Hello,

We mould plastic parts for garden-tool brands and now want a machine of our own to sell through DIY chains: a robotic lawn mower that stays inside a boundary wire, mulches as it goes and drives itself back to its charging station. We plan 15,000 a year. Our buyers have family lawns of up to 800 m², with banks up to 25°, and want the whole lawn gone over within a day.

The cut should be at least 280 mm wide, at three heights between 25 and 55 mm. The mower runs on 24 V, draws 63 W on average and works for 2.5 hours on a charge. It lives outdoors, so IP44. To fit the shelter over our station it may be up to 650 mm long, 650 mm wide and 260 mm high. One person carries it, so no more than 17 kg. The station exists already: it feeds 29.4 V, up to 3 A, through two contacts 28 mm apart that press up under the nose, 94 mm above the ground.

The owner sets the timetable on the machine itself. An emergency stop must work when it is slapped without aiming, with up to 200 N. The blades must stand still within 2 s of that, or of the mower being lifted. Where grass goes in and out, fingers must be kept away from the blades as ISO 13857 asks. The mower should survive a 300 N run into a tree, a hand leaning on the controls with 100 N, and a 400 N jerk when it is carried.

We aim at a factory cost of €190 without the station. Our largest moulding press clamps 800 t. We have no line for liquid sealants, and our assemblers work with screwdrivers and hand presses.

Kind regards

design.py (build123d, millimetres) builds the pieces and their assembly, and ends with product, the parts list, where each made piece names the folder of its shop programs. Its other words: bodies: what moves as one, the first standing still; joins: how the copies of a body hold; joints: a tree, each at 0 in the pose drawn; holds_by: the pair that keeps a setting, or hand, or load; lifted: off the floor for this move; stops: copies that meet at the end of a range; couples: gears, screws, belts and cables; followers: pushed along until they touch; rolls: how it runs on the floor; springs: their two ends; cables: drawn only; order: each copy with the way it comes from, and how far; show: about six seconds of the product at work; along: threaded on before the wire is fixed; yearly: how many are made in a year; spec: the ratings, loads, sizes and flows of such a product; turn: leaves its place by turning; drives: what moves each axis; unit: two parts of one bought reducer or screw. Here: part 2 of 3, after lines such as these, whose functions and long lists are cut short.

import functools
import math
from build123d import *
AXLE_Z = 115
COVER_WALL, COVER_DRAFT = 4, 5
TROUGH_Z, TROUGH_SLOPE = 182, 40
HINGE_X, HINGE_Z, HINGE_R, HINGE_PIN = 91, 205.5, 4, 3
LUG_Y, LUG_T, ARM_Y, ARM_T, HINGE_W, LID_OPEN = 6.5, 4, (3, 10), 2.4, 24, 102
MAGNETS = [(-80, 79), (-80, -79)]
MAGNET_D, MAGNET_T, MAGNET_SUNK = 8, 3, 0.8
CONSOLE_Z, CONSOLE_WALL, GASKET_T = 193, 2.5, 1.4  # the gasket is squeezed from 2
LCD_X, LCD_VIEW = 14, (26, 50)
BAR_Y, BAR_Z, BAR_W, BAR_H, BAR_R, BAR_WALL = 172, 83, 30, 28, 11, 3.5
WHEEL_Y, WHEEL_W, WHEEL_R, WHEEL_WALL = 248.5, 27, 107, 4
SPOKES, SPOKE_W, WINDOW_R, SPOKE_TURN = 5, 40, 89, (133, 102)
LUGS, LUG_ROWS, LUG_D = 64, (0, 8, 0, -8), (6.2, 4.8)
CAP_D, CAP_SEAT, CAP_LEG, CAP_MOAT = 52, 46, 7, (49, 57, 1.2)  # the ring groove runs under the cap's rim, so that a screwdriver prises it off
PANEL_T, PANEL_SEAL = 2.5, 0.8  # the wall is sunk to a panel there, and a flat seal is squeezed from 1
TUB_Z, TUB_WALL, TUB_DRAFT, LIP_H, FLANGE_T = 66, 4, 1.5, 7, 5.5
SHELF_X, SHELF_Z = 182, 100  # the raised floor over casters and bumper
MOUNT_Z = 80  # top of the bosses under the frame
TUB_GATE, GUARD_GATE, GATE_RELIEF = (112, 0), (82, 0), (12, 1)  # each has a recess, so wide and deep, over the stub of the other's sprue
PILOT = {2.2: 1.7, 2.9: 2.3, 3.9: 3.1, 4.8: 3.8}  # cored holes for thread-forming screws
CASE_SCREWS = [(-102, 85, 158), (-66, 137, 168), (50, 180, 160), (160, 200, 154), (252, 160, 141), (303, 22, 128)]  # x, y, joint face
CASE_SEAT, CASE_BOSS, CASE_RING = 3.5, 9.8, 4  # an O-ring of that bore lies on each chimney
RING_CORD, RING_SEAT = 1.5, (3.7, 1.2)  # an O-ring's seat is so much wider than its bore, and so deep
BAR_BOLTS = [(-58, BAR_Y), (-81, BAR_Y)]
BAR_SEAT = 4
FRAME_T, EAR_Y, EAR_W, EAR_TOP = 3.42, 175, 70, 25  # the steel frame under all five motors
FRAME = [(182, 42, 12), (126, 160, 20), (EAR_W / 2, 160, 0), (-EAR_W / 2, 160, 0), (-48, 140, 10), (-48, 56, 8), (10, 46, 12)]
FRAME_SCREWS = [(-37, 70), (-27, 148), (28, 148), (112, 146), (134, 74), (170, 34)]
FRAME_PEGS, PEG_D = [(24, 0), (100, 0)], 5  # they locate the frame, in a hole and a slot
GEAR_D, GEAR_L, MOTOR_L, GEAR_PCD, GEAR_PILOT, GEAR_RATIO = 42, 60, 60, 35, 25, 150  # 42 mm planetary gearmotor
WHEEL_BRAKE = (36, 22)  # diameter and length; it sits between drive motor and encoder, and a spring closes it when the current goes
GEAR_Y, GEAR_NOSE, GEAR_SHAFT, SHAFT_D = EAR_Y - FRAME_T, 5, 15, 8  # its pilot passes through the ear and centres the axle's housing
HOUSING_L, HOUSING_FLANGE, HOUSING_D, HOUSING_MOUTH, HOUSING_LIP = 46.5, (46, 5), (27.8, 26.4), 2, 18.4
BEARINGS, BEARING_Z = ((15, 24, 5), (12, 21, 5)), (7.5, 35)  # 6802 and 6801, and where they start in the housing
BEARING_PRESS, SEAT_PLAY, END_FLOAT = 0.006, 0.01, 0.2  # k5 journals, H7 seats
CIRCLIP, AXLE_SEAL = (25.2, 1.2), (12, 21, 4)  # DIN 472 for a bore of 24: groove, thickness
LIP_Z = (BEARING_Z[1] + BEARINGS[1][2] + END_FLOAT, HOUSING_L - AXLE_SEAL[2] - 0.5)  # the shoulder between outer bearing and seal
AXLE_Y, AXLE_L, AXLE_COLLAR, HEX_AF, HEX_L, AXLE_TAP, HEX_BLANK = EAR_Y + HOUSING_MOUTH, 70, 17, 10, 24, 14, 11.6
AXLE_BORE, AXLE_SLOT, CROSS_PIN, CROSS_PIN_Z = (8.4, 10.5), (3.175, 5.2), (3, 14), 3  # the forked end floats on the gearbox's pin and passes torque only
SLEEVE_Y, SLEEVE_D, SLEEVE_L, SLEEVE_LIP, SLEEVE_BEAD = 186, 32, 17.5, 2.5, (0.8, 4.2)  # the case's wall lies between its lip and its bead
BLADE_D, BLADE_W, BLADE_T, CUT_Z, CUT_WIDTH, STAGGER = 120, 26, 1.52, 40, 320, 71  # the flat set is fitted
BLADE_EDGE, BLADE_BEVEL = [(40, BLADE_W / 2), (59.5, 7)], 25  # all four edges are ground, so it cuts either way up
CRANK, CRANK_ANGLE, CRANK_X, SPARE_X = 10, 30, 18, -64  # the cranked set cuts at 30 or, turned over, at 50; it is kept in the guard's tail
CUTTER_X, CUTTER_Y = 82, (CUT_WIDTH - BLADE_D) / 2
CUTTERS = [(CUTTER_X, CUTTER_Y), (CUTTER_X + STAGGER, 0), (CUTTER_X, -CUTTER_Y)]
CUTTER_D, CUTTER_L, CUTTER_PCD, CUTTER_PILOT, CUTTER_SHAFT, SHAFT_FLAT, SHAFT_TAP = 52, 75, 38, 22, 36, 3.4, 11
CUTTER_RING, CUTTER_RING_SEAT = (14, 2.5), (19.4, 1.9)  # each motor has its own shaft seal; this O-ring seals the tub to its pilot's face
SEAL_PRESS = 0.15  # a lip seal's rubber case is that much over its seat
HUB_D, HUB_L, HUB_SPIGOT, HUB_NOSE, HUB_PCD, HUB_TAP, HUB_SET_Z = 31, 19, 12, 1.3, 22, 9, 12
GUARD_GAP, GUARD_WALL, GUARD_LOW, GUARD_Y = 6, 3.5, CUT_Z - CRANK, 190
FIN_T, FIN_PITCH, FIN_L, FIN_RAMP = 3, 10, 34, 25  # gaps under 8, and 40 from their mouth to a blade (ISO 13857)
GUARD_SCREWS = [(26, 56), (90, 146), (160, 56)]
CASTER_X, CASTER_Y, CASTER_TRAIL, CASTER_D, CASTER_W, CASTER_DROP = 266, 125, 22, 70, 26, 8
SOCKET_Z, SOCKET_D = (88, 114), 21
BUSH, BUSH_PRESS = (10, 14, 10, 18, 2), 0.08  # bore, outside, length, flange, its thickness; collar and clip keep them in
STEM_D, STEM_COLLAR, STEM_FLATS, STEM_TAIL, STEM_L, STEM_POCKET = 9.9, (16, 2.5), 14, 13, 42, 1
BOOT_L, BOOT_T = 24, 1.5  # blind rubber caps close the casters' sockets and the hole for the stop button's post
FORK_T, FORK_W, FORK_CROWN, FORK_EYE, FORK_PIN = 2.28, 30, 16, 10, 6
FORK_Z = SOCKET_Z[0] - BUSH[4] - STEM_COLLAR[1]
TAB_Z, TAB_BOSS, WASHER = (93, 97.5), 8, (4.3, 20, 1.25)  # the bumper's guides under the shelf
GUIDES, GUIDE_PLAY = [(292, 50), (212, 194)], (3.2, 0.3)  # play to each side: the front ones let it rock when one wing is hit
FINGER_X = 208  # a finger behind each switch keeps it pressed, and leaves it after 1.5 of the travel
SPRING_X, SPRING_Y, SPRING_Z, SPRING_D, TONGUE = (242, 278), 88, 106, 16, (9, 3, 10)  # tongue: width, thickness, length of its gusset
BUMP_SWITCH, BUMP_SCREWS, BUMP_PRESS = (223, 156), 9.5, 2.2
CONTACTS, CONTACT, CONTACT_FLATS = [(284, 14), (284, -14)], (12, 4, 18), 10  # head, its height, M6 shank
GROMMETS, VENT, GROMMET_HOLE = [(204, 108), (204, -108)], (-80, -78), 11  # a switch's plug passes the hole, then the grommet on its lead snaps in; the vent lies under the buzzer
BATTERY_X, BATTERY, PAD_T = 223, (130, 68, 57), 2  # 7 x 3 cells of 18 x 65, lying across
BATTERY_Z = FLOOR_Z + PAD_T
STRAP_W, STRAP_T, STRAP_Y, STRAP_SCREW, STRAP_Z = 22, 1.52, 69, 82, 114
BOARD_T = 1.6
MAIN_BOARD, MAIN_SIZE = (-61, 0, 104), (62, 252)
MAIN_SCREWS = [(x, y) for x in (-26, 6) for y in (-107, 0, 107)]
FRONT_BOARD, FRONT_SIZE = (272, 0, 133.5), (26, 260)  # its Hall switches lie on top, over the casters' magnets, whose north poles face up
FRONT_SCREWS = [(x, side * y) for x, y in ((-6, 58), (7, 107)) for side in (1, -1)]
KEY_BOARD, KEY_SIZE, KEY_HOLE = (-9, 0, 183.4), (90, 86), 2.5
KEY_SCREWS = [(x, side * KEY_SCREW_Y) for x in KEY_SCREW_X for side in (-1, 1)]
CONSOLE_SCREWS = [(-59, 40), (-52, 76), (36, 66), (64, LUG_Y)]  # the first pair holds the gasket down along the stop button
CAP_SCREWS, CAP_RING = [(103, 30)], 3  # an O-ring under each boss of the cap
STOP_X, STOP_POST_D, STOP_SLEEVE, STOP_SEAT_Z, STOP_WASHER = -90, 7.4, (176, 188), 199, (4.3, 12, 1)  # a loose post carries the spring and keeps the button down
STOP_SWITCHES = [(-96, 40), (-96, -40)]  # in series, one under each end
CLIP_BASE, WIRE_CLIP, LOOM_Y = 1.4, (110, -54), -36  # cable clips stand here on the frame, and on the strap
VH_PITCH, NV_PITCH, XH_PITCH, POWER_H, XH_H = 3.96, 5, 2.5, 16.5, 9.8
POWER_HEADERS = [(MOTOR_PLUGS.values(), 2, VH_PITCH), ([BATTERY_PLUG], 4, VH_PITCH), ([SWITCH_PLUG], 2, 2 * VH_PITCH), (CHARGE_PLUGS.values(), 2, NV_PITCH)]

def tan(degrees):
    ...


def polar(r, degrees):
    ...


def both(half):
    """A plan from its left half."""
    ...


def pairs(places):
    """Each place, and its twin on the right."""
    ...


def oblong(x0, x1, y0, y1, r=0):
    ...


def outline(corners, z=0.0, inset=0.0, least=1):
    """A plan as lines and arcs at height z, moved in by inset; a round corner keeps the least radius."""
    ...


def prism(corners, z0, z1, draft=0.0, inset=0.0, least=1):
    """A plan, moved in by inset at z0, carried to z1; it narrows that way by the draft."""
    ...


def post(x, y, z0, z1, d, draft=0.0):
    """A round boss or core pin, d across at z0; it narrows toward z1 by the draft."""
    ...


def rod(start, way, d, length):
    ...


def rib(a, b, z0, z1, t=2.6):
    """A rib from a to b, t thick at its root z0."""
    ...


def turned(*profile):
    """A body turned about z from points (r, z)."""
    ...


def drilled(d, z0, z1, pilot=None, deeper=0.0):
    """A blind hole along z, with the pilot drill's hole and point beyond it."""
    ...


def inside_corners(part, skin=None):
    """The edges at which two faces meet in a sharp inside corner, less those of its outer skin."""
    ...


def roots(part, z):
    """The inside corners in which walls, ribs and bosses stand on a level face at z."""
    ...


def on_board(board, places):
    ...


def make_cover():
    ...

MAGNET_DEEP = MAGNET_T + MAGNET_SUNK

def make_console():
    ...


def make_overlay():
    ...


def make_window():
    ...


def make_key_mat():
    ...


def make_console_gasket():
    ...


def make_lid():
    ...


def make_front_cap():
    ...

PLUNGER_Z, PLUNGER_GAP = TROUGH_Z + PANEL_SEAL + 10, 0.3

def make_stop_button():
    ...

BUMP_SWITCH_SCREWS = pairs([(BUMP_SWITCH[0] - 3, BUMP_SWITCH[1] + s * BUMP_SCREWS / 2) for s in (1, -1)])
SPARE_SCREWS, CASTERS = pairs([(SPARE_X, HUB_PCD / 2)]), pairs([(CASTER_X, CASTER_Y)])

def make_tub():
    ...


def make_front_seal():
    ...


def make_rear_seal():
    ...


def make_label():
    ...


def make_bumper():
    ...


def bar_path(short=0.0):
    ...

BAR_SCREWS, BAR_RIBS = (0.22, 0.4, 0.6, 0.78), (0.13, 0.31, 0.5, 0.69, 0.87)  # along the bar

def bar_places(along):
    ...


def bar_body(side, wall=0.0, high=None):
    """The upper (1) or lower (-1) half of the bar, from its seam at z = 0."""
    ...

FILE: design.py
def bar_half(side):
    with BuildPart() as half:
        add(bar_body(side))
        add(bar_body(side, BAR_WALL), mode=Mode.SUBTRACT)
        with BuildPart():
            for t in BAR_RIBS:
                at, across = bar_path() @ t, (bar_path() % t).cross(Vector(0, 0, BAR_W / 2))
                add(rib(tuple(at - across), tuple(at + across), side * BAR_H / 2, side * 1, 2.4))
            add([post(x, y, 0, side * BAR_H / 2, 9.4 if side > 0 else 15, -1) for x, y in pairs(BAR_BOLTS) + bar_places(BAR_SCREWS)])
            add(bar_body(side, BAR_WALL / 3), mode=Mode.INTERSECT)
    return half.part


def make_upper_bar():
    with BuildPart() as bar:
        add(bar_half(1))
        add(bar_body(1, 1.6, 2), mode=Mode.SUBTRACT)  # rebate for the lower half's tongue
        add([post(x, y, 0, 2.5, 9.4, -1) for x, y in pairs(BAR_BOLTS) + bar_places(BAR_SCREWS)])
        add([post(x, y, 0, BAR_H / 2 - 2.5, PILOT[3.9], 0.5) for x, y in bar_places(BAR_SCREWS)], mode=Mode.SUBTRACT)
        add([post(x, y, 0, BAR_H / 2, 5.6, 0.6) for x, y in pairs(BAR_BOLTS)], mode=Mode.SUBTRACT)
    return bar.part


def make_lower_bar():
    with BuildPart() as bar:
        add(bar_half(-1))
        add(Pos(0, 0, -1) * bar_body(1, 1.7, 2.8) - Pos(0, 0, 2) * bar_body(-1, BAR_WALL - 0.3, 4))  # tongue
        for places, d in ((pairs(BAR_BOLTS), 5.4), (bar_places(BAR_SCREWS), 4.4)):
            add([post(x, y, -BAR_SEAT, -BAR_H, 9.8, -1) for x, y in places], mode=Mode.SUBTRACT)
            add([post(x, y, 0, -BAR_SEAT, d, 1) for x, y in places], mode=Mode.SUBTRACT)
    return bar.part


CHAMBER = both([(CUTTERS[1][0] + 1, 0, 1), (CUTTER_X + 0.6, CUTTER_Y + 1, 0.6), (CUTTER_X - 1, CUTTER_Y + 1, 0.6)])
CHAMBER_R, GUARD_ROOF = BLADE_D / 2 + GUARD_GAP, TUB_Z - GUARD_WALL
GUARD_HOLES = [(x, y, HUB_D + 5) for x, y in CUTTERS] + [(x, y, 4.5) for x, y in pairs(GUARD_SCREWS) + SPARE_SCREWS]
SPARE_POCKET = oblong(SPARE_X - BLADE_W / 2, SPARE_X + BLADE_W / 2, -BLADE_D / 2, BLADE_D / 2, 2)
SPARE_PITCH = BLADE_T / math.cos(math.radians(CRANK_ANGLE))


def guard_plan(reach):
    """The combs' outer ends, so far ahead of and behind the cutting chamber."""
    sweep, side = STAGGER / CUTTER_Y, GUARD_Y + FIN_T
    nose, tail = CUTTERS[1][0] + CHAMBER_R * math.hypot(1, sweep) + reach, CUTTER_X - CHAMBER_R - reach
    return both([(nose, 0, CHAMBER_R), (nose - sweep * side, side, 0), (tail + 36, side, 0), (tail, CUTTER_Y + 35, 0)])


def fin(y):
    """A fin of both combs, with square ends at the cutting chamber."""
    whole = rib((-60, y), (300, y), GUARD_ROOF, GUARD_LOW, FIN_T)
    if y > CUTTER_Y + CHAMBER_R:
        return whole
    gap = (whole & prism(CHAMBER, GUARD_ROOF, GUARD_ROOF - 1, inset=1 - CHAMBER_R)).bounding_box()
    return whole - prism(oblong(gap.min.X, gap.max.X, y - FIN_T, y + FIN_T), GUARD_ROOF, GUARD_LOW, -1)


def make_blade_guard():
    """A roof with a comb before and behind the blades: its fins run the way the mower does, so grass passes upright and clippings drop out."""
    top = guard_plan(FIN_L + (GUARD_ROOF - GUARD_LOW) * tan(FIN_RAMP))
    with BuildPart() as guard:
        add([fin(y) for y in range(0, GUARD_Y + 1, FIN_PITCH)])
        add(Solid.make_loft([outline(guard_plan(FIN_L), GUARD_LOW), outline(top, GUARD_ROOF)], ruled=True), mode=Mode.INTERSECT)
        add(prism(top, TUB_Z, GUARD_ROOF, 2, -1.5))
        add(prism(oblong(SPARE_X - BLADE_W / 2, 0, -BLADE_D / 2, BLADE_D / 2, 2), TUB_Z, GUARD_ROOF, 2, -6.5))
        deep = GUARD_ROOF - CRANK - 3 * SPARE_PITCH - 1  # this wall shields the edges of the spare blades
        add(prism(SPARE_POCKET, GUARD_ROOF, deep, 1, -4) - prism(SPARE_POCKET, GUARD_ROOF, deep, -1, -1))
        fillet(roots(guard.part, GUARD_ROOF), FIN_T / 2)
        split(bisect_by=Plane.XZ, keep=Keep.BOTTOM)
        mirror(about=Plane.XZ)
        add([post(x, y, TUB_Z, GUARD_ROOF, d, -1) for x, y, d in GUARD_HOLES], mode=Mode.SUBTRACT)
        add(post(*TUB_GATE, TUB_Z, TUB_Z - GATE_RELIEF[1], GATE_RELIEF[0], 45), mode=Mode.SUBTRACT)
        add([post(x, y, TUB_Z, GUARD_LOW, 11, -1) for x, y, _ in pairs(CASE_SCREWS[2:3])], mode=Mode.SUBTRACT)  # for a case screw and its driver
    return guard.part


# ---------------------------------------------------------------- wheels and their drive
WHEEL_FACE, WHEEL_WEB = WHEEL_W / 2 - 1.5, AXLE_Y + AXLE_L - WHEEL_Y  # along the wheel's axis, from its middle
WHEEL_PLATE, SPOKE_WALL, WHEEL_BACK = 3.8, 3.5, -10  # the spokes' face and side walls, and where these end


def wheel_windows(wall=0.0):
    apex = (SPOKE_W / 2) / math.sin(math.pi / SPOKES)
    sector = [(apex, 0, 2), *((apex + x, y, 0) for x, y in (polar(120, -180 / SPOKES), polar(120, 180 / SPOKES)))]
    z0, z1 = (WHEEL_BACK, WHEEL_FACE - 1) if wall else (WHEEL_BACK - 1, WHEEL_W)
    window = prism(sector, z0, z1, -1, 0.4 - wall) & post(0, 0, z0, z1, 2 * (WINDOW_R + wall - 0.4), -1)
    return [Rot(0, 0, (k + 0.5) * 360 / SPOKES) * window for k in range(SPOKES)]


def make_wheel():
    half, seat, hub = WHEEL_W / 2, CAP_SEAT / 2, WHEEL_WEB - HEX_L
    plate, rim = WHEEL_FACE - WHEEL_PLATE, WHEEL_R - WHEEL_WALL
    moat_in, moat_out, moat = CAP_MOAT[0] / 2, CAP_MOAT[1] / 2, WHEEL_FACE - CAP_MOAT[2]
    with BuildPart() as wheel:
        with BuildSketch(Plane.XZ):
            Polygon((0, WHEEL_WEB + WHEEL_WALL), (0, WHEEL_WEB), (seat + 3, WHEEL_WEB), (seat + 3.3, plate), (WINDOW_R + 7, plate), (WINDOW_R + 9, plate + 2.2), (rim + 0.8, plate + 2.2), (rim + 1.1, -half),
                    (WHEEL_R - 1, -half), (WHEEL_R - 0.12, 1 - half), (WHEEL_R, 0), (WHEEL_R - 0.12, half - 1.5), (WHEEL_R - 1.6, half), (WINDOW_R + 8, half),
                    (WINDOW_R + 6.5, WHEEL_FACE), (moat_out, WHEEL_FACE), (moat_out - 1, moat), (moat_in + 0.1, moat), (moat_in, WHEEL_FACE), (seat + 0.2, WHEEL_FACE), (seat, WHEEL_WEB + WHEEL_WALL), align=None)
        revolve()
        add(wheel_windows(SPOKE_WALL))
        add(post(0, 0, WHEEL_WEB, hub, 19, 1))
        with BuildPart(mode=Mode.PRIVATE) as web:  # behind each spoke
            with BuildSketch(Plane.XZ):
                Polygon((7, hub + 3), (12, hub + 3), (seat + 6, WHEEL_BACK - 4), (seat + 35, plate - 3), (seat + 36, plate + 2), (seat + 1, plate + 2), (seat + 1, WHEEL_WEB + 1), (7, WHEEL_WEB + 1), align=None)
            extrude(amount=2, both=True)
            add(rib((0, 0), (WHEEL_R, 0), WHEEL_FACE, hub, 3), mode=Mode.INTERSECT)
        with PolarLocations(0, SPOKES):
            add(web.part)
        fillet(inside_corners(wheel.part).filter_by(lambda edge: (edge @ 0.5).Z < moat - 0.1), SPOKE_WALL / 2)
        add([*wheel_windows(), post(0, 0, WHEEL_WEB, WHEEL_FACE, 6.6)], mode=Mode.SUBTRACT)
        add(prism([(*polar((HEX_AF + 0.15) / 3 ** 0.5, 60 * k), 0) for k in range(6)], WHEEL_WEB, hub, -0.5), mode=Mode.SUBTRACT)
        add(Pos(0, 0, hub) * turned((0, 0), (6.6, 0), (4.6, 2), (0, 2)), mode=Mode.SUBTRACT)
        add([prism(oblong(-CAP_LEG / 2 - 0.5, CAP_LEG / 2 + 0.5, s * (seat - 4.5), s * (seat - 0.5)), WHEEL_WEB, WHEEL_WEB + WHEEL_WALL + SPOKE_WALL / 2, -1) for s in (1, -1)], mode=Mode.SUBTRACT)
        lug = Solid.make_cone(LUG_D[0] / 2, LUG_D[1] / 2, AXLE_Z - WHEEL_R + 1, Plane((WHEEL_R - 1, 0, 0), x_dir=(0, 0, 1), z_dir=(1, 0, 0)))
        add([Rot(0, 0, k * 360 / LUGS) * Pos(0, 0, LUG_ROWS[k % len(LUG_ROWS)]) * lug for k in range(LUGS)])
    return wheel.part


CAP_HOOK, CAP_BITE, CAP_BACK = WHEEL_WEB - WHEEL_FACE - 0.1, 0.8, 55


def make_hub_cap():
    r, leg = CAP_D / 2, CAP_SEAT / 2 - 0.7
    with BuildPart() as cap:
        with BuildSketch(Plane.XZ):
            with BuildLine():
                Polyline((0, 2.5), (leg - 1.7, 1), (leg - 1.6, -4), (leg + 0.3, -4), (leg + 0.4, 0), (r, 0), (r - 0.1, 1.6), (r - 1.2, 2.7))
                TangentArc((0, 4.5), (r - 1.2, 2.7), tangent=(1, 0))
                Line((0, 4.5), (0, 2.5))
            make_face()
        revolve()
        add(prism(oblong(-CAP_LEG, CAP_LEG, -r, r), 0, -5, -2), mode=Mode.SUBTRACT)
        with BuildSketch(Plane.YZ):  # two snap legs, whose backs slope so that they let go
            Polygon((leg - 1.8, 1.5), (leg - 1.4, CAP_HOOK - 3), (leg - 0.4, CAP_HOOK - 3), (leg + CAP_BITE, CAP_HOOK - 0.9), (leg + CAP_BITE, CAP_HOOK - CAP_BITE / tan(CAP_BACK)), (leg, CAP_HOOK), (leg, 1.5), align=None)
            mirror(about=Plane.YZ)
        with BuildPart():
            extrude(cap.pending_faces, CAP_LEG, both=True)
            add(rib((0, -r), (0, r), 2, CAP_HOOK - 4, CAP_LEG), mode=Mode.INTERSECT)
    return cap.part


GEAR_HOLES = [polar(GEAR_PCD / 2, 45 + 90 * k) for k in range(4)]


def frame_flat(ear, r=0):
    """The frame seen from above, with its ears reaching out to ear."""
    plan = [*FRAME[:2], (*FRAME[2][:2], 3), (EAR_W / 2, ear, r), (-EAR_W / 2, ear, r), (*FRAME[3][:2], 3), *FRAME[4:]]
    with BuildSketch() as flat:
        add(Face(outline(both(plan))))
        with Locations(FRAME_PEGS[1]):
            RectangleRounded(PEG_D + 2.5, PEG_D + 0.15, 2, mode=Mode.SUBTRACT)
        for x, y, d in FRAME_HOLES:
            with Locations((x, y)):
                Circle(d / 2, mode=Mode.SUBTRACT)
    return flat.sketch


CUTTER_HOLES = [polar(CUTTER_PCD / 2, 45 + 90 * k) for k in range(4)]
FRAME_HOLES = [(x, y, CUTTER_PILOT + 0.2) for x, y in CUTTERS] + [(x + u, y + v, 4.5) for x, y in CUTTERS for u, v in CUTTER_HOLES]
FRAME_HOLES += [(x, y, 4.5) for x, y in pairs(FRAME_SCREWS)] + [(*FRAME_PEGS[0], PEG_D + 0.15)]
EAR_HOLES, EAR_R = [(0, 0, GEAR_PILOT + 0.1)] + [(x, y, 4.3) for x, y in GEAR_HOLES], 15


def make_motor_frame():
    t, up = FRAME_T, AXLE_Z - MOUNT_Z
    with BuildPart() as frame:
        extrude(frame_flat(EAR_Y - 2 * t), t)
        with BuildPart() as ear:
            with BuildSketch(Plane.YZ.offset(-EAR_W / 2)) as side:
                Polygon((EAR_Y - 3 * t, 0), (EAR_Y, 0), (EAR_Y, up + EAR_TOP), (EAR_Y - t, up + EAR_TOP), (EAR_Y - t, t), (EAR_Y - 3 * t, t), align=None)
                fillet(side.vertices().sort_by_distance((EAR_Y, 0))[0], 2 * t)
                fillet(side.vertices().sort_by_distance((EAR_Y - t, t))[0], t)
            extrude(amount=EAR_W)
            fillet(ear.edges().filter_by(Axis.Y).group_by(Axis.Z)[-1], EAR_R)
            add([rod((x, EAR_Y, up + z), (0, -1, 0), d, t) for x, z, d in EAR_HOLES], mode=Mode.SUBTRACT)
            mirror(about=Plane.XZ)
    return frame.part


SEATS, PILOT_SEAT = [outside + SEAT_PLAY for _, outside, _ in BEARINGS], GEAR_PILOT + 0.03
SEAT_END, SEAT_START, GROOVE_Z = BEARING_Z[0] + BEARINGS[0][2] + 0.5, BEARING_Z[1] - 0.5, (BEARING_Z[0] - CIRCLIP[1] - 0.1, BEARING_Z[0])


def make_axle_housing():
    (flange, t), (root, tip), (inner, outer), pilot, groove, seal = HOUSING_FLANGE, HOUSING_D, (d / 2 for d in SEATS), PILOT_SEAT / 2, CIRCLIP[0] / 2, AXLE_SEAL[1] / 2
    with BuildPart() as housing:
        with BuildSketch(Plane.XZ):  # the axle slides in with both bearings from the flange's end, and the seal is pressed in at the other
            Polygon((pilot + 0.4, 0), (flange / 2, 0), (flange / 2, t), (root / 2, t), (tip / 2, HOUSING_L), (seal + 0.5, HOUSING_L), (seal, HOUSING_L - 0.5), (seal, LIP_Z[1]),
                    (HOUSING_LIP / 2, LIP_Z[1]), (HOUSING_LIP / 2, LIP_Z[0]), (outer, LIP_Z[0]), (outer, SEAT_START), (inner - 0.6, SEAT_END + 1), (inner, SEAT_END),
                    (inner, GROOVE_Z[1]), (groove, GROOVE_Z[1]), (groove, GROOVE_Z[0]), (inner, GROOVE_Z[0]), (inner, HOUSING_MOUTH + 0.5), (pilot, HOUSING_MOUTH), (pilot, 0.4), align=None)
        revolve()
        with Locations(*[(x, y, t) for x, y in GEAR_HOLES]):
            Hole(2.25, t)
    return housing.part


JOURNALS = [bore + BEARING_PRESS for bore, _, _ in BEARINGS]
SHOULDERS = (BEARING_Z[0] + BEARINGS[0][2] - HOUSING_MOUTH, BEARING_Z[1] - HOUSING_MOUTH)
# Diameter and place along the axle: fork, inner journal and collar; then outer shoulder, journal, the seal's track and the hexagon's blank.
AXLE_INNER = [(JOURNALS[0] - 1.2, 0), (JOURNALS[0] - 0.2, 0.5), (JOURNALS[0] - 0.2, SHOULDERS[0] - 5.8), (JOURNALS[0], SHOULDERS[0] - 5.2), (JOURNALS[0], SHOULDERS[0]), (AXLE_COLLAR, SHOULDERS[0])]
AXLE_OUTER = [(AXLE_COLLAR, SHOULDERS[1] - 4), (14.5, SHOULDERS[1]), (JOURNALS[1], SHOULDERS[1]), (JOURNALS[1], SHOULDERS[1] + 5.2), (AXLE_SEAL[0] - 0.05, SHOULDERS[1] + 5.6),
              (AXLE_SEAL[0] - 0.05, AXLE_L - HEX_L - 0.6), (HEX_BLANK, AXLE_L - HEX_L), (HEX_BLANK, AXLE_L - 1), (HEX_BLANK - 2, AXLE_L)]


def make_axle():
    with BuildPart() as axle:
        with BuildSketch(Plane.XZ):
            Polygon((0, 0), *((d / 2, z) for d, z in AXLE_INNER + AXLE_OUTER), (0, AXLE_L), align=None)
        revolve()
        with BuildSketch(Plane.XY.offset(AXLE_L)):
            Circle(AXLE_COLLAR)
            RegularPolygon(HEX_AF / 2, 6, major_radius=False, mode=Mode.SUBTRACT)
        extrude(amount=-HEX_L, mode=Mode.SUBTRACT)
        add([drilled(AXLE_BORE[0], 0, AXLE_BORE[1]), drilled(6, AXLE_L, AXLE_L - AXLE_TAP, 5, 3)], mode=Mode.SUBTRACT)
        add([turned((0, 0), (4.7, 0), (0, 4.7)), turned((0, AXLE_L), (3.3, AXLE_L), (0, AXLE_L - 3.3 / tan(30)))], mode=Mode.SUBTRACT)
        Box(AXLE_COLLAR, *AXLE_SLOT, align=(Align.CENTER, Align.CENTER, Align.MIN), mode=Mode.SUBTRACT)
    return axle.part


def make_axle_sleeve():
    bore = lambda z: (HOUSING_D[0] - (HOUSING_D[0] - HOUSING_D[1]) * (SLEEVE_Y - EAR_Y - HOUSING_FLANGE[1] + z) / (HOUSING_L - HOUSING_FLANGE[1])) / 2 - 0.3  # stretched by 2 %
    r, band, (bead, long) = SLEEVE_D / 2 + 0.6, SLEEVE_L - SLEEVE_LIP, SLEEVE_BEAD
    with BuildPart() as sleeve:
        with BuildSketch(Plane.XZ):
            Polygon((bore(0), 0), (r - 1, 0), (r + bead, 1.5), (r + bead, long - 0.6), (r, long), (r, band), (r + 3, band), (r + 3, SLEEVE_L), (bore(SLEEVE_L), SLEEVE_L), align=None)
        revolve()
    return sleeve.part


def make_gearbox():
    with BuildPart() as case:
        add(turned((4.05, GEAR_NOSE), (4.05, -14), (17, -14), (17, 6 - GEAR_L), (4, 6 - GEAR_L), (4, -GEAR_L), (GEAR_D / 2, -GEAR_L), (GEAR_D / 2, -0.5), (GEAR_D / 2 - 0.5, 0), (GEAR_PILOT / 2, 0), (GEAR_PILOT / 2, GEAR_NOSE)))
        with Locations(*GEAR_HOLES):
            Hole(2, 11)
    return case.part


def make_gearbox_output():
    with BuildPart() as output:
        add(turned((0, GEAR_SHAFT), (3.5, GEAR_SHAFT), (4, GEAR_SHAFT - 0.5), (4, -14.1), (16.5, -14.1), (16.5, 6.2 - GEAR_L), (4, 6.2 - GEAR_L), (4, 15 - GEAR_L), (0, 15 - GEAR_L)))
        add(rod((-5, 0, AXLE_Y + CROSS_PIN_Z - GEAR_Y), (1, 0, 0), CROSS_PIN[0], 10), mode=Mode.SUBTRACT)
    return output.part


def make_drive_motor():
    with BuildPart() as motor:
        add(turned((2.05, 0), (2.05, -6), (15, -6), (15, 8 - MOTOR_L), (2.05, 8 - MOTOR_L), (2.05, -MOTOR_L), (GEAR_D / 2 - 1, -MOTOR_L), (GEAR_D / 2, 1 - MOTOR_L), (GEAR_D / 2, -1), (GEAR_D / 2 - 1, 0)))
    return motor.part


def make_drive_rotor():
    back = -MOTOR_L - WHEEL_BRAKE[1]
    with BuildPart() as rotor:  # sun pinion, armature, the shaft through the brake, and the encoder's magnet
        add(turned((0, 14), (3.5, 14), (3.5, 6), (2, 6), (2, -6.1), (14.5, -6.1), (14.5, 8.1 - MOTOR_L), (2, 8.1 - MOTOR_L), (2, back - 2), (7, back - 2), (7, back - 6), (0, back - 6)))
    return rotor.part


def make_encoder():
    with BuildPart() as encoder:
        add(turned((8, 0), (8, -7), (0, -7), (0, -10), (17, -10), (18, -9), (18, 0)))
    return encoder.part


# ---------------------------------------------------------------- cutters
HUB_HOLES = [(HUB_PCD / 2, 0), (-HUB_PCD / 2, 0)]
HUB_Z, CUTTER_Z = CUT_Z + BLADE_T, MOUNT_Z + FRAME_T
HUB_FLOOR = CUTTER_Z - CUTTER_SHAFT - HUB_Z  # a screw in the shaft's end draws this floor against it


def make_cutter_motor():
    r = CUTTER_D / 2
    with BuildPart() as motor:
        add(turned((4.05, -FRAME_T), (CUTTER_PILOT / 2, -FRAME_T), (CUTTER_PILOT / 2, 0), (r, 0), (r, CUTTER_L - 2), (r - 2, CUTTER_L), (10, CUTTER_L), (9, CUTTER_L + 3), (0, CUTTER_L + 3),
                   (0, CUTTER_L), (4.05, CUTTER_L), (4.05, CUTTER_L - 8), (19, CUTTER_L - 8), (19, 11), (4.05, 11)))
        add([post(x, y, 0, 9, 4) for x, y in CUTTER_HOLES], mode=Mode.SUBTRACT)
    return motor.part


def make_cutter_rotor():
    with BuildPart() as rotor:
        add(turned((0, -CUTTER_SHAFT), (3.5, -CUTTER_SHAFT), (4, 0.5 - CUTTER_SHAFT), (4, 11.1), (18.5, 11.1), (18.5, CUTTER_L - 8.1), (4, CUTTER_L - 8.1), (4, CUTTER_L - 1), (0, CUTTER_L - 1)))
        add(prism(oblong(-5, 5, SHAFT_FLAT, 5), -CUTTER_SHAFT, HUB_Z + HUB_L + 2 - CUTTER_Z), mode=Mode.SUBTRACT)
        add(post(0, 0, -CUTTER_SHAFT, SHAFT_TAP - CUTTER_SHAFT, 4), mode=Mode.SUBTRACT)
    return rotor.part


def make_blade_hub():
    r, bore = HUB_D / 2, SHAFT_D / 2
    with BuildPart() as hub:
        with BuildSketch(Plane.XZ):  # the cone on top throws water off
            Polygon((2.25, -HUB_NOSE), (HUB_SPIGOT / 2 - 0.3, -HUB_NOSE), (HUB_SPIGOT / 2, 0.3 - HUB_NOSE), (HUB_SPIGOT / 2, 0), (r - 0.5, 0), (r, 0.5), (r, HUB_L - 3), (bore + 4, HUB_L), (bore + 0.5, HUB_L), (bore, HUB_L - 0.5),
                    (bore, HUB_FLOOR + 0.5), (bore - 0.1, HUB_FLOOR + 0.5), (bore - 0.1, HUB_FLOOR), (2.25, HUB_FLOOR), align=None)
        revolve()
        with Locations(*HUB_HOLES):
            add(drilled(4, 0, HUB_TAP, 3.3, 2.5), mode=Mode.SUBTRACT)
        add(rod((0, 0, HUB_SET_Z), (0, 1, 0), 4, HUB_D), mode=Mode.SUBTRACT)
    return hub.part


def blade_flat():
    root, tip = BLADE_EDGE
    with BuildSketch() as flat:
        add(Face(outline(both([(*tip, 1), (*root, 0), (-root[0], root[1], 0), (-tip[0], tip[1], 1)]))))
        Circle(HUB_SPIGOT / 2 + 0.05, mode=Mode.SUBTRACT)
        with Locations(*HUB_HOLES):
            Circle(2.25, mode=Mode.SUBTRACT)
    return flat.sketch


def blade_edges():
    """The four cutting edges, drawn on past the blade; the metal lies to the left of each."""
    root, tip = (Vector(*p) for p in BLADE_EDGE)
    along = (root - tip).normalized()
    return [[Vector(u * p.X, v * p.Y) for p in (tip - along * 4, root + along * 14)][::u * v] for u in (1, -1) for v in (1, -1)]


def blade_bevels(z):
    """What the grinding wheel takes from edges that lie at height z."""
    wedges = []
    for a, b in blade_edges():
        plane = Plane(a + Vector(0, 0, z), x_dir=Vector(0, 0, 1).cross(b - a), z_dir=b - a)
        section = Face(Wire.make_polygon([(-1, -tan(BLADE_BEVEL)), (5, 5 * tan(BLADE_BEVEL)), (-1, 3)]))
        wedges.append(Solid.extrude(plane * section, b - a))
    return wedges


def make_blade():
    with BuildPart() as blade:
        extrude(blade_flat(), BLADE_T)
        add(blade_bevels(0), mode=Mode.SUBTRACT)
    return blade.part

def make_cranked_blade():
    t, top = BLADE_T, CRANK_X + CRANK / tan(CRANK_ANGLE)
    lead = t * tan(CRANK_ANGLE / 2)
    with BuildPart() as blade:
        with BuildSketch(Plane.XZ) as side:
            Polygon((0, 0), (CRANK_X, 0), (top, CRANK), (BLADE_D / 2, CRANK), (BLADE_D / 2, CRANK + t), (top - lead, CRANK + t), (CRANK_X - lead, t), (0, t), align=None)
            for corner, r in (((CRANK_X, 0), 3 * t), ((CRANK_X - lead, t), 2 * t), ((top, CRANK), 2 * t), ((top - lead, CRANK + t), 3 * t)):
                fillet(side.vertices().sort_by_distance(corner)[0], r)
            mirror(about=Plane.YZ)
        extrude(amount=BLADE_W, both=True)
        extrude(blade_flat(), CRANK + t, mode=Mode.INTERSECT)
        add(blade_bevels(CRANK), mode=Mode.SUBTRACT)
    return blade.part


# ---------------------------------------------------------------- casters
FORK_DROP = FORK_Z - CASTER_D / 2
CLIP_Z = SOCKET_Z[1] + BUSH[4] + CASTER_DROP
PIN_GROOVE = FORK_W + 2 * FORK_T + 0.3
FORK_HOLES, PIN_NECK, PIN_HEAD = (8.2, FORK_PIN + 0.2), FORK_PIN + 0.26, (10, 2)


def fork_leg():
    """A leg seen from the side, from the crown's top."""
    bend = 3 * FORK_T
    return [(FORK_CROWN, 0, 0), (-FORK_CROWN, 0, 0), (-FORK_CROWN, -bend - 6, 0), (-CASTER_TRAIL - FORK_EYE - 4, -FORK_DROP - FORK_EYE, 8),
            (FORK_EYE - CASTER_TRAIL - 1, -FORK_DROP - FORK_EYE, 10), (FORK_CROWN, -bend - 6, 0)]


def make_caster_fork():
    t, w = FORK_T, FORK_W / 2
    with BuildPart() as fork:
        with BuildSketch(Plane.YZ) as section:
            Rectangle(FORK_W + 2 * t, 70, align=(Align.CENTER, Align.MAX))
            fillet(section.vertices().group_by(Axis.Y)[-1], 2 * t)
            with Locations((0, -t)):
                RectangleRounded(FORK_W, 90, t, align=(Align.CENTER, Align.MAX), mode=Mode.SUBTRACT)
        extrude(amount=50, both=True)
        with BuildSketch(Plane.XZ):
            add(Face(outline(fork_leg())))
            with Locations((-CASTER_TRAIL, -FORK_DROP)):
                Circle(FORK_HOLES[1] / 2, mode=Mode.SUBTRACT)
        extrude(amount=w + t, both=True, mode=Mode.INTERSECT)
        Hole(FORK_HOLES[0] / 2, t)
    return fork.part


STEM_TOP = STEM_COLLAR[1] + STEM_L
STEM_END = [(STEM_D / 2, STEM_TOP - 0.3), (STEM_D / 2 - 0.3, STEM_TOP), (MAGNET_D / 2 + 0.05, STEM_TOP), (MAGNET_D / 2 + 0.05, STEM_TOP - STEM_POCKET), (0, STEM_TOP - STEM_POCKET)]  # with the magnet's seat


def make_caster_stem():
    (collar, t), r, groove = STEM_COLLAR, STEM_D / 2, CLIP_Z - FORK_Z
    with BuildPart() as stem:
        with BuildSketch(Plane.XZ):  # M8 tail; groove for a DIN 6799 clip
            Polygon((0, -STEM_TAIL), (4, -STEM_TAIL), (4, 0), (collar / 2, 0), (collar / 2, t), (r, t), (r, groove), (4, groove), (4, groove + 1.05), (r, groove + 1.05), *STEM_END, align=None)
        revolve()
        with BuildSketch():
            Circle(collar)
            RegularPolygon(STEM_FLATS / 2, 6, major_radius=False, mode=Mode.SUBTRACT)
        extrude(amount=t, mode=Mode.SUBTRACT)
    return stem.part


def make_caster_pin():
    r, neck, (head, high) = FORK_PIN / 2, PIN_NECK / 2, PIN_HEAD
    with BuildPart() as pin:
        with BuildSketch(Plane.XZ):  # the knurled neck is pressed into the fork
            Polygon((0, -high), (head / 2 - 0.5, -high), (head / 2, 0.5 - high), (head / 2, 0), (neck, 0), (neck, FORK_T), (r, FORK_T + 0.3), (r, PIN_GROOVE), (2.5, PIN_GROOVE), (2.5, PIN_GROOVE + 0.75), (r, PIN_GROOVE + 0.75),
                    (r, PIN_GROOVE + 2.5), (r - 0.5, PIN_GROOVE + 3), (0, PIN_GROOVE + 3), align=None)
        revolve()
    return pin.part


def make_caster_wheel():
    r, w, hub, bore = CASTER_D / 2, CASTER_W / 2, FORK_W / 2 - 0.3, FORK_PIN / 2 + 0.12
    with BuildPart() as wheel:
        with BuildSketch(Plane.XZ):
            with BuildLine():
                Polyline((r, 0), (bore, 0), (bore + 0.14, hub - 0.5), (bore + 0.6, hub), (bore + 2.8, hub), (bore + 3.1, 1.5), (r - 3.7, 1.5), (r - 3.5, w), (r - 1.8, w))
                TangentArc((r, 0), (r - 1.8, w), tangent=(-tan(1), 1))
            make_face()
        revolve()
        add([rib(polar(bore + 2, a), polar(r - 2.5, a), 0, w - 2, 2.2) for a in range(0, 360, 60)])
        mirror(about=Plane.XY)
    return wheel.part


# ---------------------------------------------------------------- battery, contacts and boards
STRAP_TOP = BATTERY_Z + BATTERY[2] + PAD_T - STRAP_Z
STRAP_END, STRAP_R, STRAP_HOLE = STRAP_SCREW + 8, 4, 4.3


def make_battery_strap():
    t = STRAP_T
    with BuildPart() as strap:
        with BuildSketch(Plane.YZ) as side:
            Polygon((0, STRAP_TOP), (STRAP_Y, STRAP_TOP), (STRAP_Y, 0), (STRAP_END, 0), (STRAP_END, t), (STRAP_Y + t, t), (STRAP_Y + t, STRAP_TOP + t), (0, STRAP_TOP + t), align=None)
            for corner, r in (((STRAP_Y, STRAP_TOP), t), ((STRAP_Y + t, t), t), ((STRAP_Y, 0), 2 * t), ((STRAP_Y + t, STRAP_TOP + t), 2 * t)):
                fillet(side.vertices().sort_by_distance(corner)[0], r)
            mirror(about=Plane.YZ)
        extrude(amount=STRAP_W / 2, both=True)
        fillet([e for e in strap.edges().filter_by(Axis.Z) if abs(e.center().Y) > STRAP_END - 1], STRAP_R)
        with Locations((0, STRAP_SCREW, t), (0, -STRAP_SCREW, t)):
            Hole(STRAP_HOLE / 2, t)
    return strap.part


PAD, PAD_Y = (STRAP_W, 60), 37


def make_battery_pad():
    with BuildPart() as pad:
        with BuildSketch():
            RectangleRounded(*PAD, 2)
        extrude(amount=3)
    return pad.part


def make_battery():
    length, width, high = BATTERY
    with BuildPart() as pack:  # shrink-wrapped over its cells
        with BuildSketch(Plane.XZ):
            with Locations((0, high / 2)):
                Rectangle(length - 19, high)
                Rectangle(length - 4, high - 19)
                with GridLocations((length - 19) / 6, (high - 19) / 2, 7, 3):
                    Circle(9.49)
        extrude(amount=width / 2, both=True)
    return pack.part


def make_charge_contact():
    head, high, shank = CONTACT
    with BuildPart() as contact:
        with BuildSketch(Plane.XZ):
            Polygon((0, -high), (head / 2 - 2, -high), (head / 2, 2 - high), (head / 2, 0), (3, 0), (3, shank), (0, shank), align=None)
        revolve()
        with BuildSketch():
            Circle(head)
            RegularPolygon(CONTACT_FLATS / 2, 6, major_radius=False, mode=Mode.SUBTRACT)
        extrude(amount=-high, mode=Mode.SUBTRACT)
    return contact.part


def bare_board(size, screws, headers=(), hole=3.2):
    with BuildPart() as board:
        with BuildSketch():
            RectangleRounded(*size, 2)
            with Locations(*screws):
                Circle(hole / 2, mode=Mode.SUBTRACT)
            for places, pins, pitch in headers:
                with Locations(*places), GridLocations(0, pitch, 1, pins):
                    Circle(0.85, mode=Mode.SUBTRACT)
        extrude(amount=BOARD_T)
    return board.part


def make_main_board():
    return bare_board(MAIN_SIZE, MAIN_SCREWS, POWER_HEADERS)


def make_front_board():
    return bare_board(FRONT_SIZE, FRONT_SCREWS)


def make_display_board():
    return bare_board(KEY_SIZE, KEY_SCREWS, hole=KEY_HOLE)


# ---------------------------------------------------------------- springs and standard parts
# The two take 1.4 J over the travel and end at 170 N; the mower carries 0.86 J at full speed.
BUMPER_SPRING = dict(wire=1.8, outer=SPRING_D, active_coils=6.5, free_length=38, fitted_length=SPRING_X[1] - SPRING_X[0])
STOP_SPRING = dict(wire=1, outer=15, active_coils=4, free_length=23, fitted_length=STOP_SEAT_Z - TROUGH_Z)


def ring(bore, outside, high):
    with BuildPart() as part:
        with BuildSketch():
            Circle(outside / 2)
            Circle(bore / 2, mode=Mode.SUBTRACT)
        extrude(amount=high)
    return part.part


def o_ring(bore, cord=RING_CORD):
    with BuildPart() as part:
        Torus((bore + cord) / 2, cord / 2)
    return part.part


def coil(spring):
    return ring(spring["outer"] - 2 * spring["wire"], spring["outer"], spring["fitted_length"])


def make_bumper_spring():
    return coil(BUMPER_SPRING)


def make_stop_spring():
    return coil(STOP_SPRING)


def tapping_screw(d, length):
    r, k = 0.95 * d, 0.83 * d
    with BuildPart() as screw:
        add(turned((0, -length), (0.1 * d, -length), (d / 2, 0.8 * d - length), (d / 2, 0), (r, 0), (r, 0.58 * k), (0.66 * r, k), (0, k)))
        with Locations((0, 0, k)):
            Box(d, 0.22 * d, k, mode=Mode.SUBTRACT)
            Box(0.22 * d, d, k, mode=Mode.SUBTRACT)
    return screw.part


def socket_screw(d, length, head, key):
    """head: its outline (r, z) from the bearing face up; none for a set screw."""
    top = head[-1][1] if head else 0
    with BuildPart() as screw:
        add(turned((0, -length), (0.39 * d, -length), (d / 2, 0.12 * d - length), (d / 2, 0), *head, (0, top)))
        with BuildSketch(Plane.XY.offset(top)):
            RegularPolygon(key / 2, 6, major_radius=False)
        extrude(amount=-0.4 * d, mode=Mode.SUBTRACT)
    return screw.part


def nut(d, flats, high, collar=0.0):
    with BuildPart() as part:
        with BuildSketch():
            RegularPolygon(flats / 2, 6, major_radius=False)
        extrude(amount=high)
        if collar:
            add(post(0, 0, high, high + collar, flats - 0.8, 20))
        add(post(0, 0, 0, high + collar, d), mode=Mode.SUBTRACT)
    return part.part


def e_clip(groove, outside, t):
    with BuildPart() as clip:
        with BuildSketch():
            Circle(outside / 2)
            Circle(groove / 2, mode=Mode.SUBTRACT)
            Rectangle(outside, 0.82 * groove, align=(Align.MIN, Align.CENTER), mode=Mode.SUBTRACT)
        extrude(amount=t)
    return clip.part


def circlip(groove, t):
    with BuildPart() as clip:
        with BuildSketch():
            Circle(groove / 2)
            Circle(groove / 2 - 2.4, mode=Mode.SUBTRACT)
            Rectangle(groove, 5, align=(Align.MIN, Align.CENTER), mode=Mode.SUBTRACT)
        extrude(amount=t)
    return clip.part


def dowel(d, length):
    with BuildPart() as pin:
        Cylinder(d / 2, length, align=(Align.CENTER, Align.CENTER, Align.MIN))
        chamfer(pin.edges().filter_by(GeomType.CIRCLE), 0.1 * d)
    return pin.part


def block(x, y, z):
    with BuildPart() as part:
        Box(x, y, z, align=(Align.CENTER, Align.CENTER, Align.MIN))
    return part.part


def revolved(*profile):
    with BuildPart() as part:
        add(turned(*profile))
    return part.part


def plug(poles, pitch, deep, high):
    wide = pitch * (poles - 1) + (3.9 if pitch == VH_PITCH else 4.9)
    with BuildPart() as part:
        Box(deep, wide, 0.7 * high, align=(Align.CENTER, Align.CENTER, Align.MIN))
        Box(deep - 1.6, wide - 0.8, high, align=(Align.CENTER, Align.CENTER, Align.MIN))
        with Locations((deep / 2 - 0.8, 0, 0)):
            Box(1.6, wide / 3, 0.9 * high, align=(Align.CENTER, Align.CENTER, Align.MIN))
    return part.part


def make_bump_switch():
    with BuildPart() as switch:
        Box(11, 20, 6.5, align=(Align.MIN, Align.CENTER, Align.MAX))
        with Locations((3, BUMP_SCREWS / 2), (3, -BUMP_SCREWS / 2)):
            Hole(1.2, 6.5)
        add(rod((1, 0, -3.25), (1, 0, 0), 3.1, 10), mode=Mode.SUBTRACT)
    return switch.part


def make_main_switch():
    barb = -PANEL_T - PANEL_SEAL - 0.05
    with BuildPart() as switch:
        add(turned((0, -17), (10, -17), (10, barb - 4), (11, barb - 0.5), (11, barb), (10, barb), (10, 0), (11.5, 0), (11.5, 2), (9, 3), (0, 3)))
        with BuildSketch(Plane.YZ):
            Polygon((-7, 2), (7, 2), (7, 6), (0, 4), (-7, 3.5), align=None)
        extrude(amount=5, both=True)
        add([prism(oblong(x - 0.4, x + 0.4, -2.4, 2.4), -22, -17) for x in (-3.5, 3.5)])
    return switch.part


def make_charge_socket():
    with BuildPart() as socket:  # its leads are pushed onto the tabs once the nut is tight
        add(turned((0, -13), (3.25, -13), (3.25, -8), (4, -8), (4, 0), (5, 0), (5, 2), (2.8, 2), (2.8, -7), (1, -7), (1, 0), (0, 0)))
        add([prism(oblong(x - 0.25, x + 0.25, -1.4, 1.4), -19, -13) for x in (-2, 2)])
    return socket.part


def grommet(squeeze, *middle):
    """A rubber plug for GROMMET_HOLE, closed toward the axis by the points of middle."""
    r = GROMMET_HOLE / 2 + squeeze
    return revolved((r - 1.2, -3), (r + 0.55, -0.5), (r + 0.55, 0), (r, 0), (r, TUB_WALL), (r + 1.5, TUB_WALL), (r + 1.5, TUB_WALL + 2), *middle)


def make_cable_clip():
    with BuildPart() as clip:
        Box(16, 16, CLIP_BASE, align=(Align.CENTER, Align.CENTER, Align.MIN))
        with BuildSketch(Plane.YZ.offset(-4)):
            with Locations((0, CLIP_BASE + 2.4)):
                RectangleRounded(9.4, 7.2, 3)
                RectangleRounded(7, 4.8, 1.8, mode=Mode.SUBTRACT)
            with Locations((0, CLIP_BASE + 5)):
                Rectangle(1.2, 3, mode=Mode.SUBTRACT)
        extrude(amount=8)
    return clip.part


def make_ring_terminal():
    with BuildPart() as terminal:
        add(ring(6.4, 11, 0.8))
        add(prism(oblong(-10, -4, -2, 2), 0, 0.8))
        add(rod((-9, 0, 2.2), (-1, 0, 0), 4.2, 8))
    return terminal.part


# ---------------------------------------------------------------- assembly
SIDES = (1, -1)
FLIP = Rot(180, 0, 0)


def outward(side, y, turn=0.0):
    """On the axle's line at y from the middle, with z pointing out to that side."""
    return Pos(0, side * y, AXLE_Z) * Rot(0, -turn, 0) * Rot(-90 * side, 0, 0)


def turning(y):
    return [outward(s, y, turn) for s, turn in zip(SIDES, SPOKE_TURN)]


def fixed(y):
    return [outward(s, y) for s in SIDES]


def at_height(places, z, down=False):
    """Places at height z; down: upside down, for a screw that goes in from below."""
    return [Pos(x, y, z) * (FLIP if down else Location()) for x, y in places]


STOP_POST = [(STOP_X, 0)]
ROLLERS = [Pos(x - CASTER_TRAIL, y, CASTER_D / 2) * Rot(-90 * s, 0, 0) for (x, y), s in zip(CASTERS, SIDES)]
BLADE_TURN = (0, 90, 0)
SPINDLES = [Pos(x, y) * Rot(0, 0, turn) for (x, y), turn in zip(CUTTERS, BLADE_TURN)]
MAIN_TOP, FRONT_TOP, SHELF_TOP, TROUGH_UNDER = MAIN_BOARD[2] + BOARD_T, FRONT_BOARD[2] + BOARD_T, SHELF_Z + TUB_WALL, TROUGH_Z - COVER_WALL
SPARES = [Pos(SPARE_X, 0, GUARD_ROOF - k * SPARE_PITCH) * Rot(0, 0, 90) * FLIP for k in range(len(CUTTERS))]
STEM_MAGNET_Z, TERMINAL_Z, STRAP_FACE = FORK_Z + STEM_TOP - STEM_POCKET, SHELF_TOP + 3, STRAP_Z + STRAP_TOP + STRAP_T

if __name__ == "__main__":
    screw = {size: tapping_screw(*size) for size in ((2.2, 6.5), (2.2, 13), (2.9, 9.5), (2.9, 13), (3.9, 13), (3.9, 16), (4.8, 32))}
    cap_head, button_head = [(3.5, 0), (3.5, 3.6), (3.15, 4)], [(3.8, 0), (3.8, 0.4), (3.3, 1.1), (1.7, 2.2)]
    gear_screw, motor_screw = socket_screw(4, 16, cap_head, 3), socket_screw(4, 10, cap_head, 3)
    blade_screw, hub_screw, set_screw = socket_screw(4, 8, button_head, 2.5), socket_screw(4, 16, button_head, 2.5), socket_screw(4, 10, [], 2)
    wheel_screw = socket_screw(6, 16, [(5.25, 0), (5.25, 0.5), (4.6, 1.5), (2.5, 3.3)], 4)
    wheel, hub_cap, axle, housing, sleeve = make_wheel(), make_hub_cap(), make_axle(), make_axle_housing(), make_axle_sleeve()
    gearbox, output, drive_motor, drive_rotor, encoder = make_gearbox(), make_gearbox_output(), make_drive_motor(), make_drive_rotor(), make_encoder()
    wheel_brake = ring(4.1, *WHEEL_BRAKE)
    cutter_motor, cutter_rotor, hub, blade, cranked_blade = make_cutter_motor(), make_cutter_rotor(), make_blade_hub(), make_blade(), make_cranked_blade()
    fork, stem, caster_pin, caster_wheel = make_caster_fork(), make_caster_stem(), make_caster_pin(), make_caster_wheel()
    inner_rings = [ring(bore, bore + 2.9, wide) for bore, _, wide in BEARINGS]
    outer_rings = [ring(bore + 3.1, outside, wide) for bore, outside, wide in BEARINGS]
    axle_seal, axle_clip, cutter_seal = ring(AXLE_SEAL[0], AXLE_SEAL[1] + SEAL_PRESS, AXLE_SEAL[2]), circlip(*CIRCLIP), o_ring(*CUTTER_RING)
    bush = revolved((BUSH[0] / 2, 0), (BUSH[3] / 2, 0), (BUSH[3] / 2, BUSH[4]), (BUSH[1] / 2, BUSH[4]), (BUSH[1] / 2, BUSH[2] + BUSH[4]), (BUSH[0] / 2, BUSH[2] + BUSH[4]))
    boot = revolved((0, 0), (SOCKET_D / 2 - 0.5, 0), (SOCKET_D / 2 - 0.5, -BOOT_L), (SOCKET_D / 2 + BOOT_T, -BOOT_L), (SOCKET_D / 2 + BOOT_T, 0), (SOCKET_D / 2, BOOT_T), (0, BOOT_T))
    stem_nut, stem_clip, pin_clip = nut(8, 13, 6.8, 2.4), e_clip(8, 16, 1), e_clip(5, 11, 0.7)
    magnet, wide_washer, wheel_washer, cross_pin = dowel(MAGNET_D, MAGNET_T), ring(*WASHER), ring(6.4, 12, 1.6), ring(1.6, CROSS_PIN[0] + 0.06, CROSS_PIN[1])  # the spring pin is a coil, 3.2 across before it goes in
    contact, contact_seal, contact_nut, terminal, terminal_nut = make_charge_contact(), ring(6, CONTACT_FLATS, 2), nut(6, 10, 3), make_ring_terminal(), nut(6, 10, 5.2, 1.8)
    pad, cable_clip, cap_ring, case_ring = make_battery_pad(), make_cable_clip(), o_ring(CAP_RING), o_ring(CASE_RING)
    bump_switch, bump_plunger, bumper_spring = make_bump_switch(), dowel(3, 11), make_bumper_spring()
    power_plug, switch_plug, battery_plug = (plug(n, VH_PITCH, 8.5, POWER_H) for n in (2, 3, 4))
    charge_plug, plug_2, plug_4, plug_6, plug_8 = plug(2, NV_PITCH, 8.5, POWER_H), *(plug(n, XH_PITCH, 5.8, XH_H) for n in (2, 4, 6, 8))
    stop_switch = revolved((0, -22), (5, -22), (5, -13), (6, -13), (6, 0), (8, 0), (8, 2), (5.5, 5), (3.55, 5), (3.55, -3), (0, -3))
    stop_seal, stop_nut, stop_plunger = ring(12, 16, 1), nut(12, 18, 6), dowel(7, 9)
    socket_plug = revolved((0, 0), (1.2, 0), (1.2, -5), (2.6, -5), (2.95, -4), (2.95, 0), (6, 0), (6, 1.5), (0, 2))
    lead_grommet, vent = grommet(0.6, (1.5, TUB_WALL + 2), (1.5, -3)), grommet(0.38, (0, TUB_WALL + 2), (0, TUB_WALL + 1.7), (3, TUB_WALL + 1.7), (3, -3))
    assembly = Compound(children=[
        Location() * make_tub(),  # Tub-1
        Location() * make_cover(),  # Cover-1
        Location() * make_front_seal(),  # Front seal-1
        Location() * make_rear_seal(),  # Rear seal-1
        *[Pos(x, y, z - CASE_SEAT) * FLIP * screw[3.9, 16] for x, y, z in pairs(CASE_SCREWS)],  # Case screw
        *[Pos(x, y, z - RING_SEAT[1] / 2) * case_ring for x, y, z in pairs(CASE_SCREWS)],  # Case seal
        Location() * make_label(),  # Label-1
        Location() * make_console(),  # Console-1
        Pos(0, 0, TROUGH_Z) * make_console_gasket(),  # Console gasket-1
        *[at * screw[2.9, 13] for at in at_height(pairs(CONSOLE_SCREWS + CAP_SCREWS), TROUGH_UNDER, True)],  # Console screw
        *[at * cap_ring for at in at_height(pairs(CAP_SCREWS), TROUGH_Z - RING_SEAT[1] / 2)],  # Cap seal
        Pos(0, 0, CONSOLE_Z) * make_overlay(),  # Overlay-1
        Pos(LCD_X, 0, CONSOLE_Z - 1) * make_window(),  # Window-1
        Location() * make_key_mat(),  # Key mat-1
        Pos(*KEY_BOARD) * make_display_board(),  # Display board-1
        Pos(LCD_X, 0, KEY_BOARD[2] + BOARD_T) * block(LCD_VIEW[0] + 6, LCD_VIEW[1] + 8, 4.5),  # Display-1
        *[at * screw[2.2, 6.5] for at in at_height(on_board(KEY_BOARD, KEY_SCREWS), KEY_BOARD[2], True)],  # Display screw
        Location() * make_lid(),  # Lid-1
        Location() * make_front_cap(),  # Front cap-1
        Pos(HINGE_X, -HINGE_W / 2, HINGE_Z) * Rot(-90, 0, 0) * dowel(HINGE_PIN, HINGE_W),  # Hinge pin-1
        *[at * magnet for at in at_height(MAGNETS, CONSOLE_Z + MAGNET_SUNK) + at_height(MAGNETS, CONSOLE_Z - MAGNET_DEEP) + at_height(CASTERS, STEM_MAGNET_Z)],  # Magnet
        Location() * make_stop_button(),  # Stop button-1
        Pos(STOP_X, 0, TROUGH_Z) * make_stop_spring(),  # Stop spring-1
        Pos(STOP_X, 0, STOP_SLEEVE[0]) * FLIP * ring(*STOP_WASHER),  # Stop washer-1
        *[at * stop_switch for at in at_height(STOP_SWITCHES, TROUGH_Z + PANEL_SEAL)],  # Stop switch
        *[at * stop_seal for at in at_height(STOP_SWITCHES, TROUGH_Z)],  # Stop switch seal
        *[at * stop_nut for at in at_height(STOP_SWITCHES, TROUGH_UNDER, True)],  # Stop switch nut
        *[at * stop_plunger for at in at_height(STOP_SWITCHES, PLUNGER_Z - 9)],  # Stop plunger
        *[at * wide_washer for at in at_height(pairs(GUIDES), TAB_Z[0] - 0.3, True)],  # Guide washer
        *[at * screw[3.9, 13] for at in at_height(pairs(GUIDES), TAB_Z[0] - 0.3 - WASHER[2], True) + at_height(STOP_POST, STOP_SLEEVE[0] - STOP_WASHER[2], True)],  # Guide screw
        *[at * boot for at in at_height(STOP_POST, TROUGH_UNDER - BOOT_L, True) + at_height(CASTERS, STEM_MAGNET_Z + MAGNET_T + 1)],  # Sealing cap
        Location() * make_bumper(),  # Bumper-1
        *[Pos(SPRING_X[0], s * SPRING_Y, SPRING_Z) * Rot(0, 90, 0) * bumper_spring for s in SIDES],  # Bumper spring
        *[at * Rot(0, 0, 180) * bump_switch for at in at_height(pairs([BUMP_SWITCH]), SHELF_Z)],  # Bump switch
        *[Pos(FINGER_X, s * BUMP_SWITCH[1], SHELF_Z - 3.25) * Rot(0, 90, 0) * bump_plunger for s in SIDES],  # Bump plunger
        *[at * screw[2.2, 13] for at in at_height(BUMP_SWITCH_SCREWS, SHELF_Z - 6.5, True)],  # Switch screw
        Pos(0, 0, BAR_Z) * make_upper_bar(),  # Upper bar-1
        Pos(0, 0, BAR_Z) * make_lower_bar(),  # Lower bar-1
        *[at * screw[3.9, 13] for at in at_height(bar_places(BAR_SCREWS), BAR_Z - BAR_SEAT, True)],  # Bar screw
        *[at * screw[4.8, 32] for at in at_height(pairs(BAR_BOLTS), BAR_Z - BAR_SEAT, True)],  # Bar bolt
        *[at * wheel for at in turning(WHEEL_Y)],  # Wheel
        *[at * hub_cap for at in turning(WHEEL_Y + WHEEL_FACE)],  # Hub cap
        *[at * wheel_washer for at in turning(AXLE_Y + AXLE_L + WHEEL_WALL)],  # Wheel washer
        *[at * wheel_screw for at in turning(AXLE_Y + AXLE_L + WHEEL_WALL + 1.6)],  # Wheel screw
        *[at * axle for at in turning(AXLE_Y)],  # Axle
        *[at * Pos(-CROSS_PIN[1] / 2, 0, 0) * Rot(0, 90, 0) * cross_pin for at in turning(AXLE_Y + CROSS_PIN_Z)],  # Cross pin
        *[at * housing for at in fixed(EAR_Y)],  # Axle housing
        *[at * axle_clip for at in fixed(EAR_Y + BEARING_Z[0] - CIRCLIP[1])],  # Circlip
        *[at * outer_rings[0] for at in fixed(EAR_Y + BEARING_Z[0])],  # Inboard bearing outer ring
        *[at * inner_rings[0] for at in fixed(EAR_Y + BEARING_Z[0])],  # Inboard bearing inner ring
        *[at * outer_rings[1] for at in fixed(EAR_Y + BEARING_Z[1])],  # Bearing outer ring
        *[at * inner_rings[1] for at in fixed(EAR_Y + BEARING_Z[1])],  # Bearing inner ring
        *[at * axle_seal for at in fixed(EAR_Y + LIP_Z[1])],  # Axle seal
        *[at * sleeve for at in fixed(SLEEVE_Y)],  # Axle sleeve
        *[at * Pos(x, y) * gear_screw for at in fixed(EAR_Y + HOUSING_FLANGE[1]) for x, y in GEAR_HOLES],  # Gearbox screw
        *[at * gearbox for at in fixed(GEAR_Y)],  # Gearbox
        *[at * output for at in turning(GEAR_Y)],  # Gearbox output
        *[at * drive_motor for at in fixed(GEAR_Y - GEAR_L)],  # Drive motor
        *[at * drive_rotor for at in fixed(GEAR_Y - GEAR_L)],  # Drive rotor
        *[at * wheel_brake for at in fixed(GEAR_Y - GEAR_L - MOTOR_L - WHEEL_BRAKE[1])],  # Wheel brake
        *[at * encoder for at in fixed(GEAR_Y - GEAR_L - MOTOR_L - WHEEL_BRAKE[1])],  # Encoder
        Pos(0, 0, MOUNT_Z) * make_motor_frame(),  # Motor frame-1
        *[at * screw[3.9, 13] for at in at_height(pairs(FRAME_SCREWS), CUTTER_Z)],  # Frame screw
        *[at * cutter_motor for at in at_height(CUTTERS, CUTTER_Z)],  # Cutter motor
        *[at * Pos(0, 0, CUTTER_Z) * cutter_rotor for at in SPINDLES],  # Cutter rotor
        *[Pos(*at) * hole * motor_screw for at in CUTTERS for hole in at_height(CUTTER_HOLES, MOUNT_Z, True)],  # Motor screw
        *[at * cutter_seal for at in at_height(CUTTERS, MOUNT_Z - CUTTER_RING_SEAT[1] / 2)],  # Cutter seal
        *[at * Pos(0, 0, HUB_Z) * hub for at in SPINDLES],  # Blade hub
        *[at * Pos(0, 0, HUB_Z - HUB_NOSE) * FLIP * hub_screw for at in SPINDLES],  # Hub screw
        *[at * Pos(0, SHAFT_FLAT + 10, HUB_Z + HUB_SET_Z) * Rot(-90, 0, 0) * set_screw for at in SPINDLES],  # Set screw
        *[at * Pos(0, 0, CUT_Z) * blade for at in SPINDLES],  # Blade
        *[at * hole * blade_screw for at in SPINDLES for hole in at_height(HUB_HOLES, CUT_Z, True)],  # Blade screw
        Location() * make_blade_guard(),  # Blade guard-1
        *[at * screw[3.9, 13] for at in at_height(pairs(GUARD_SCREWS), GUARD_ROOF, True)],  # Guard screw
        *[at * cranked_blade for at in SPARES],  # Cranked blade
        *[at * screw[3.9, 16] for at in at_height(SPARE_SCREWS, SPARES[-1].position.Z - BLADE_T, True)],  # Spare blade screw
        *[at * bush for at in at_height(CASTERS, SOCKET_Z[0] - BUSH[4]) + at_height(CASTERS, SOCKET_Z[1] + BUSH[4], True)],  # Caster bush
        *[at * stem for at in at_height(CASTERS, FORK_Z)],  # Caster stem
        *[at * stem_clip for at in at_height(CASTERS, CLIP_Z)],  # Stem clip
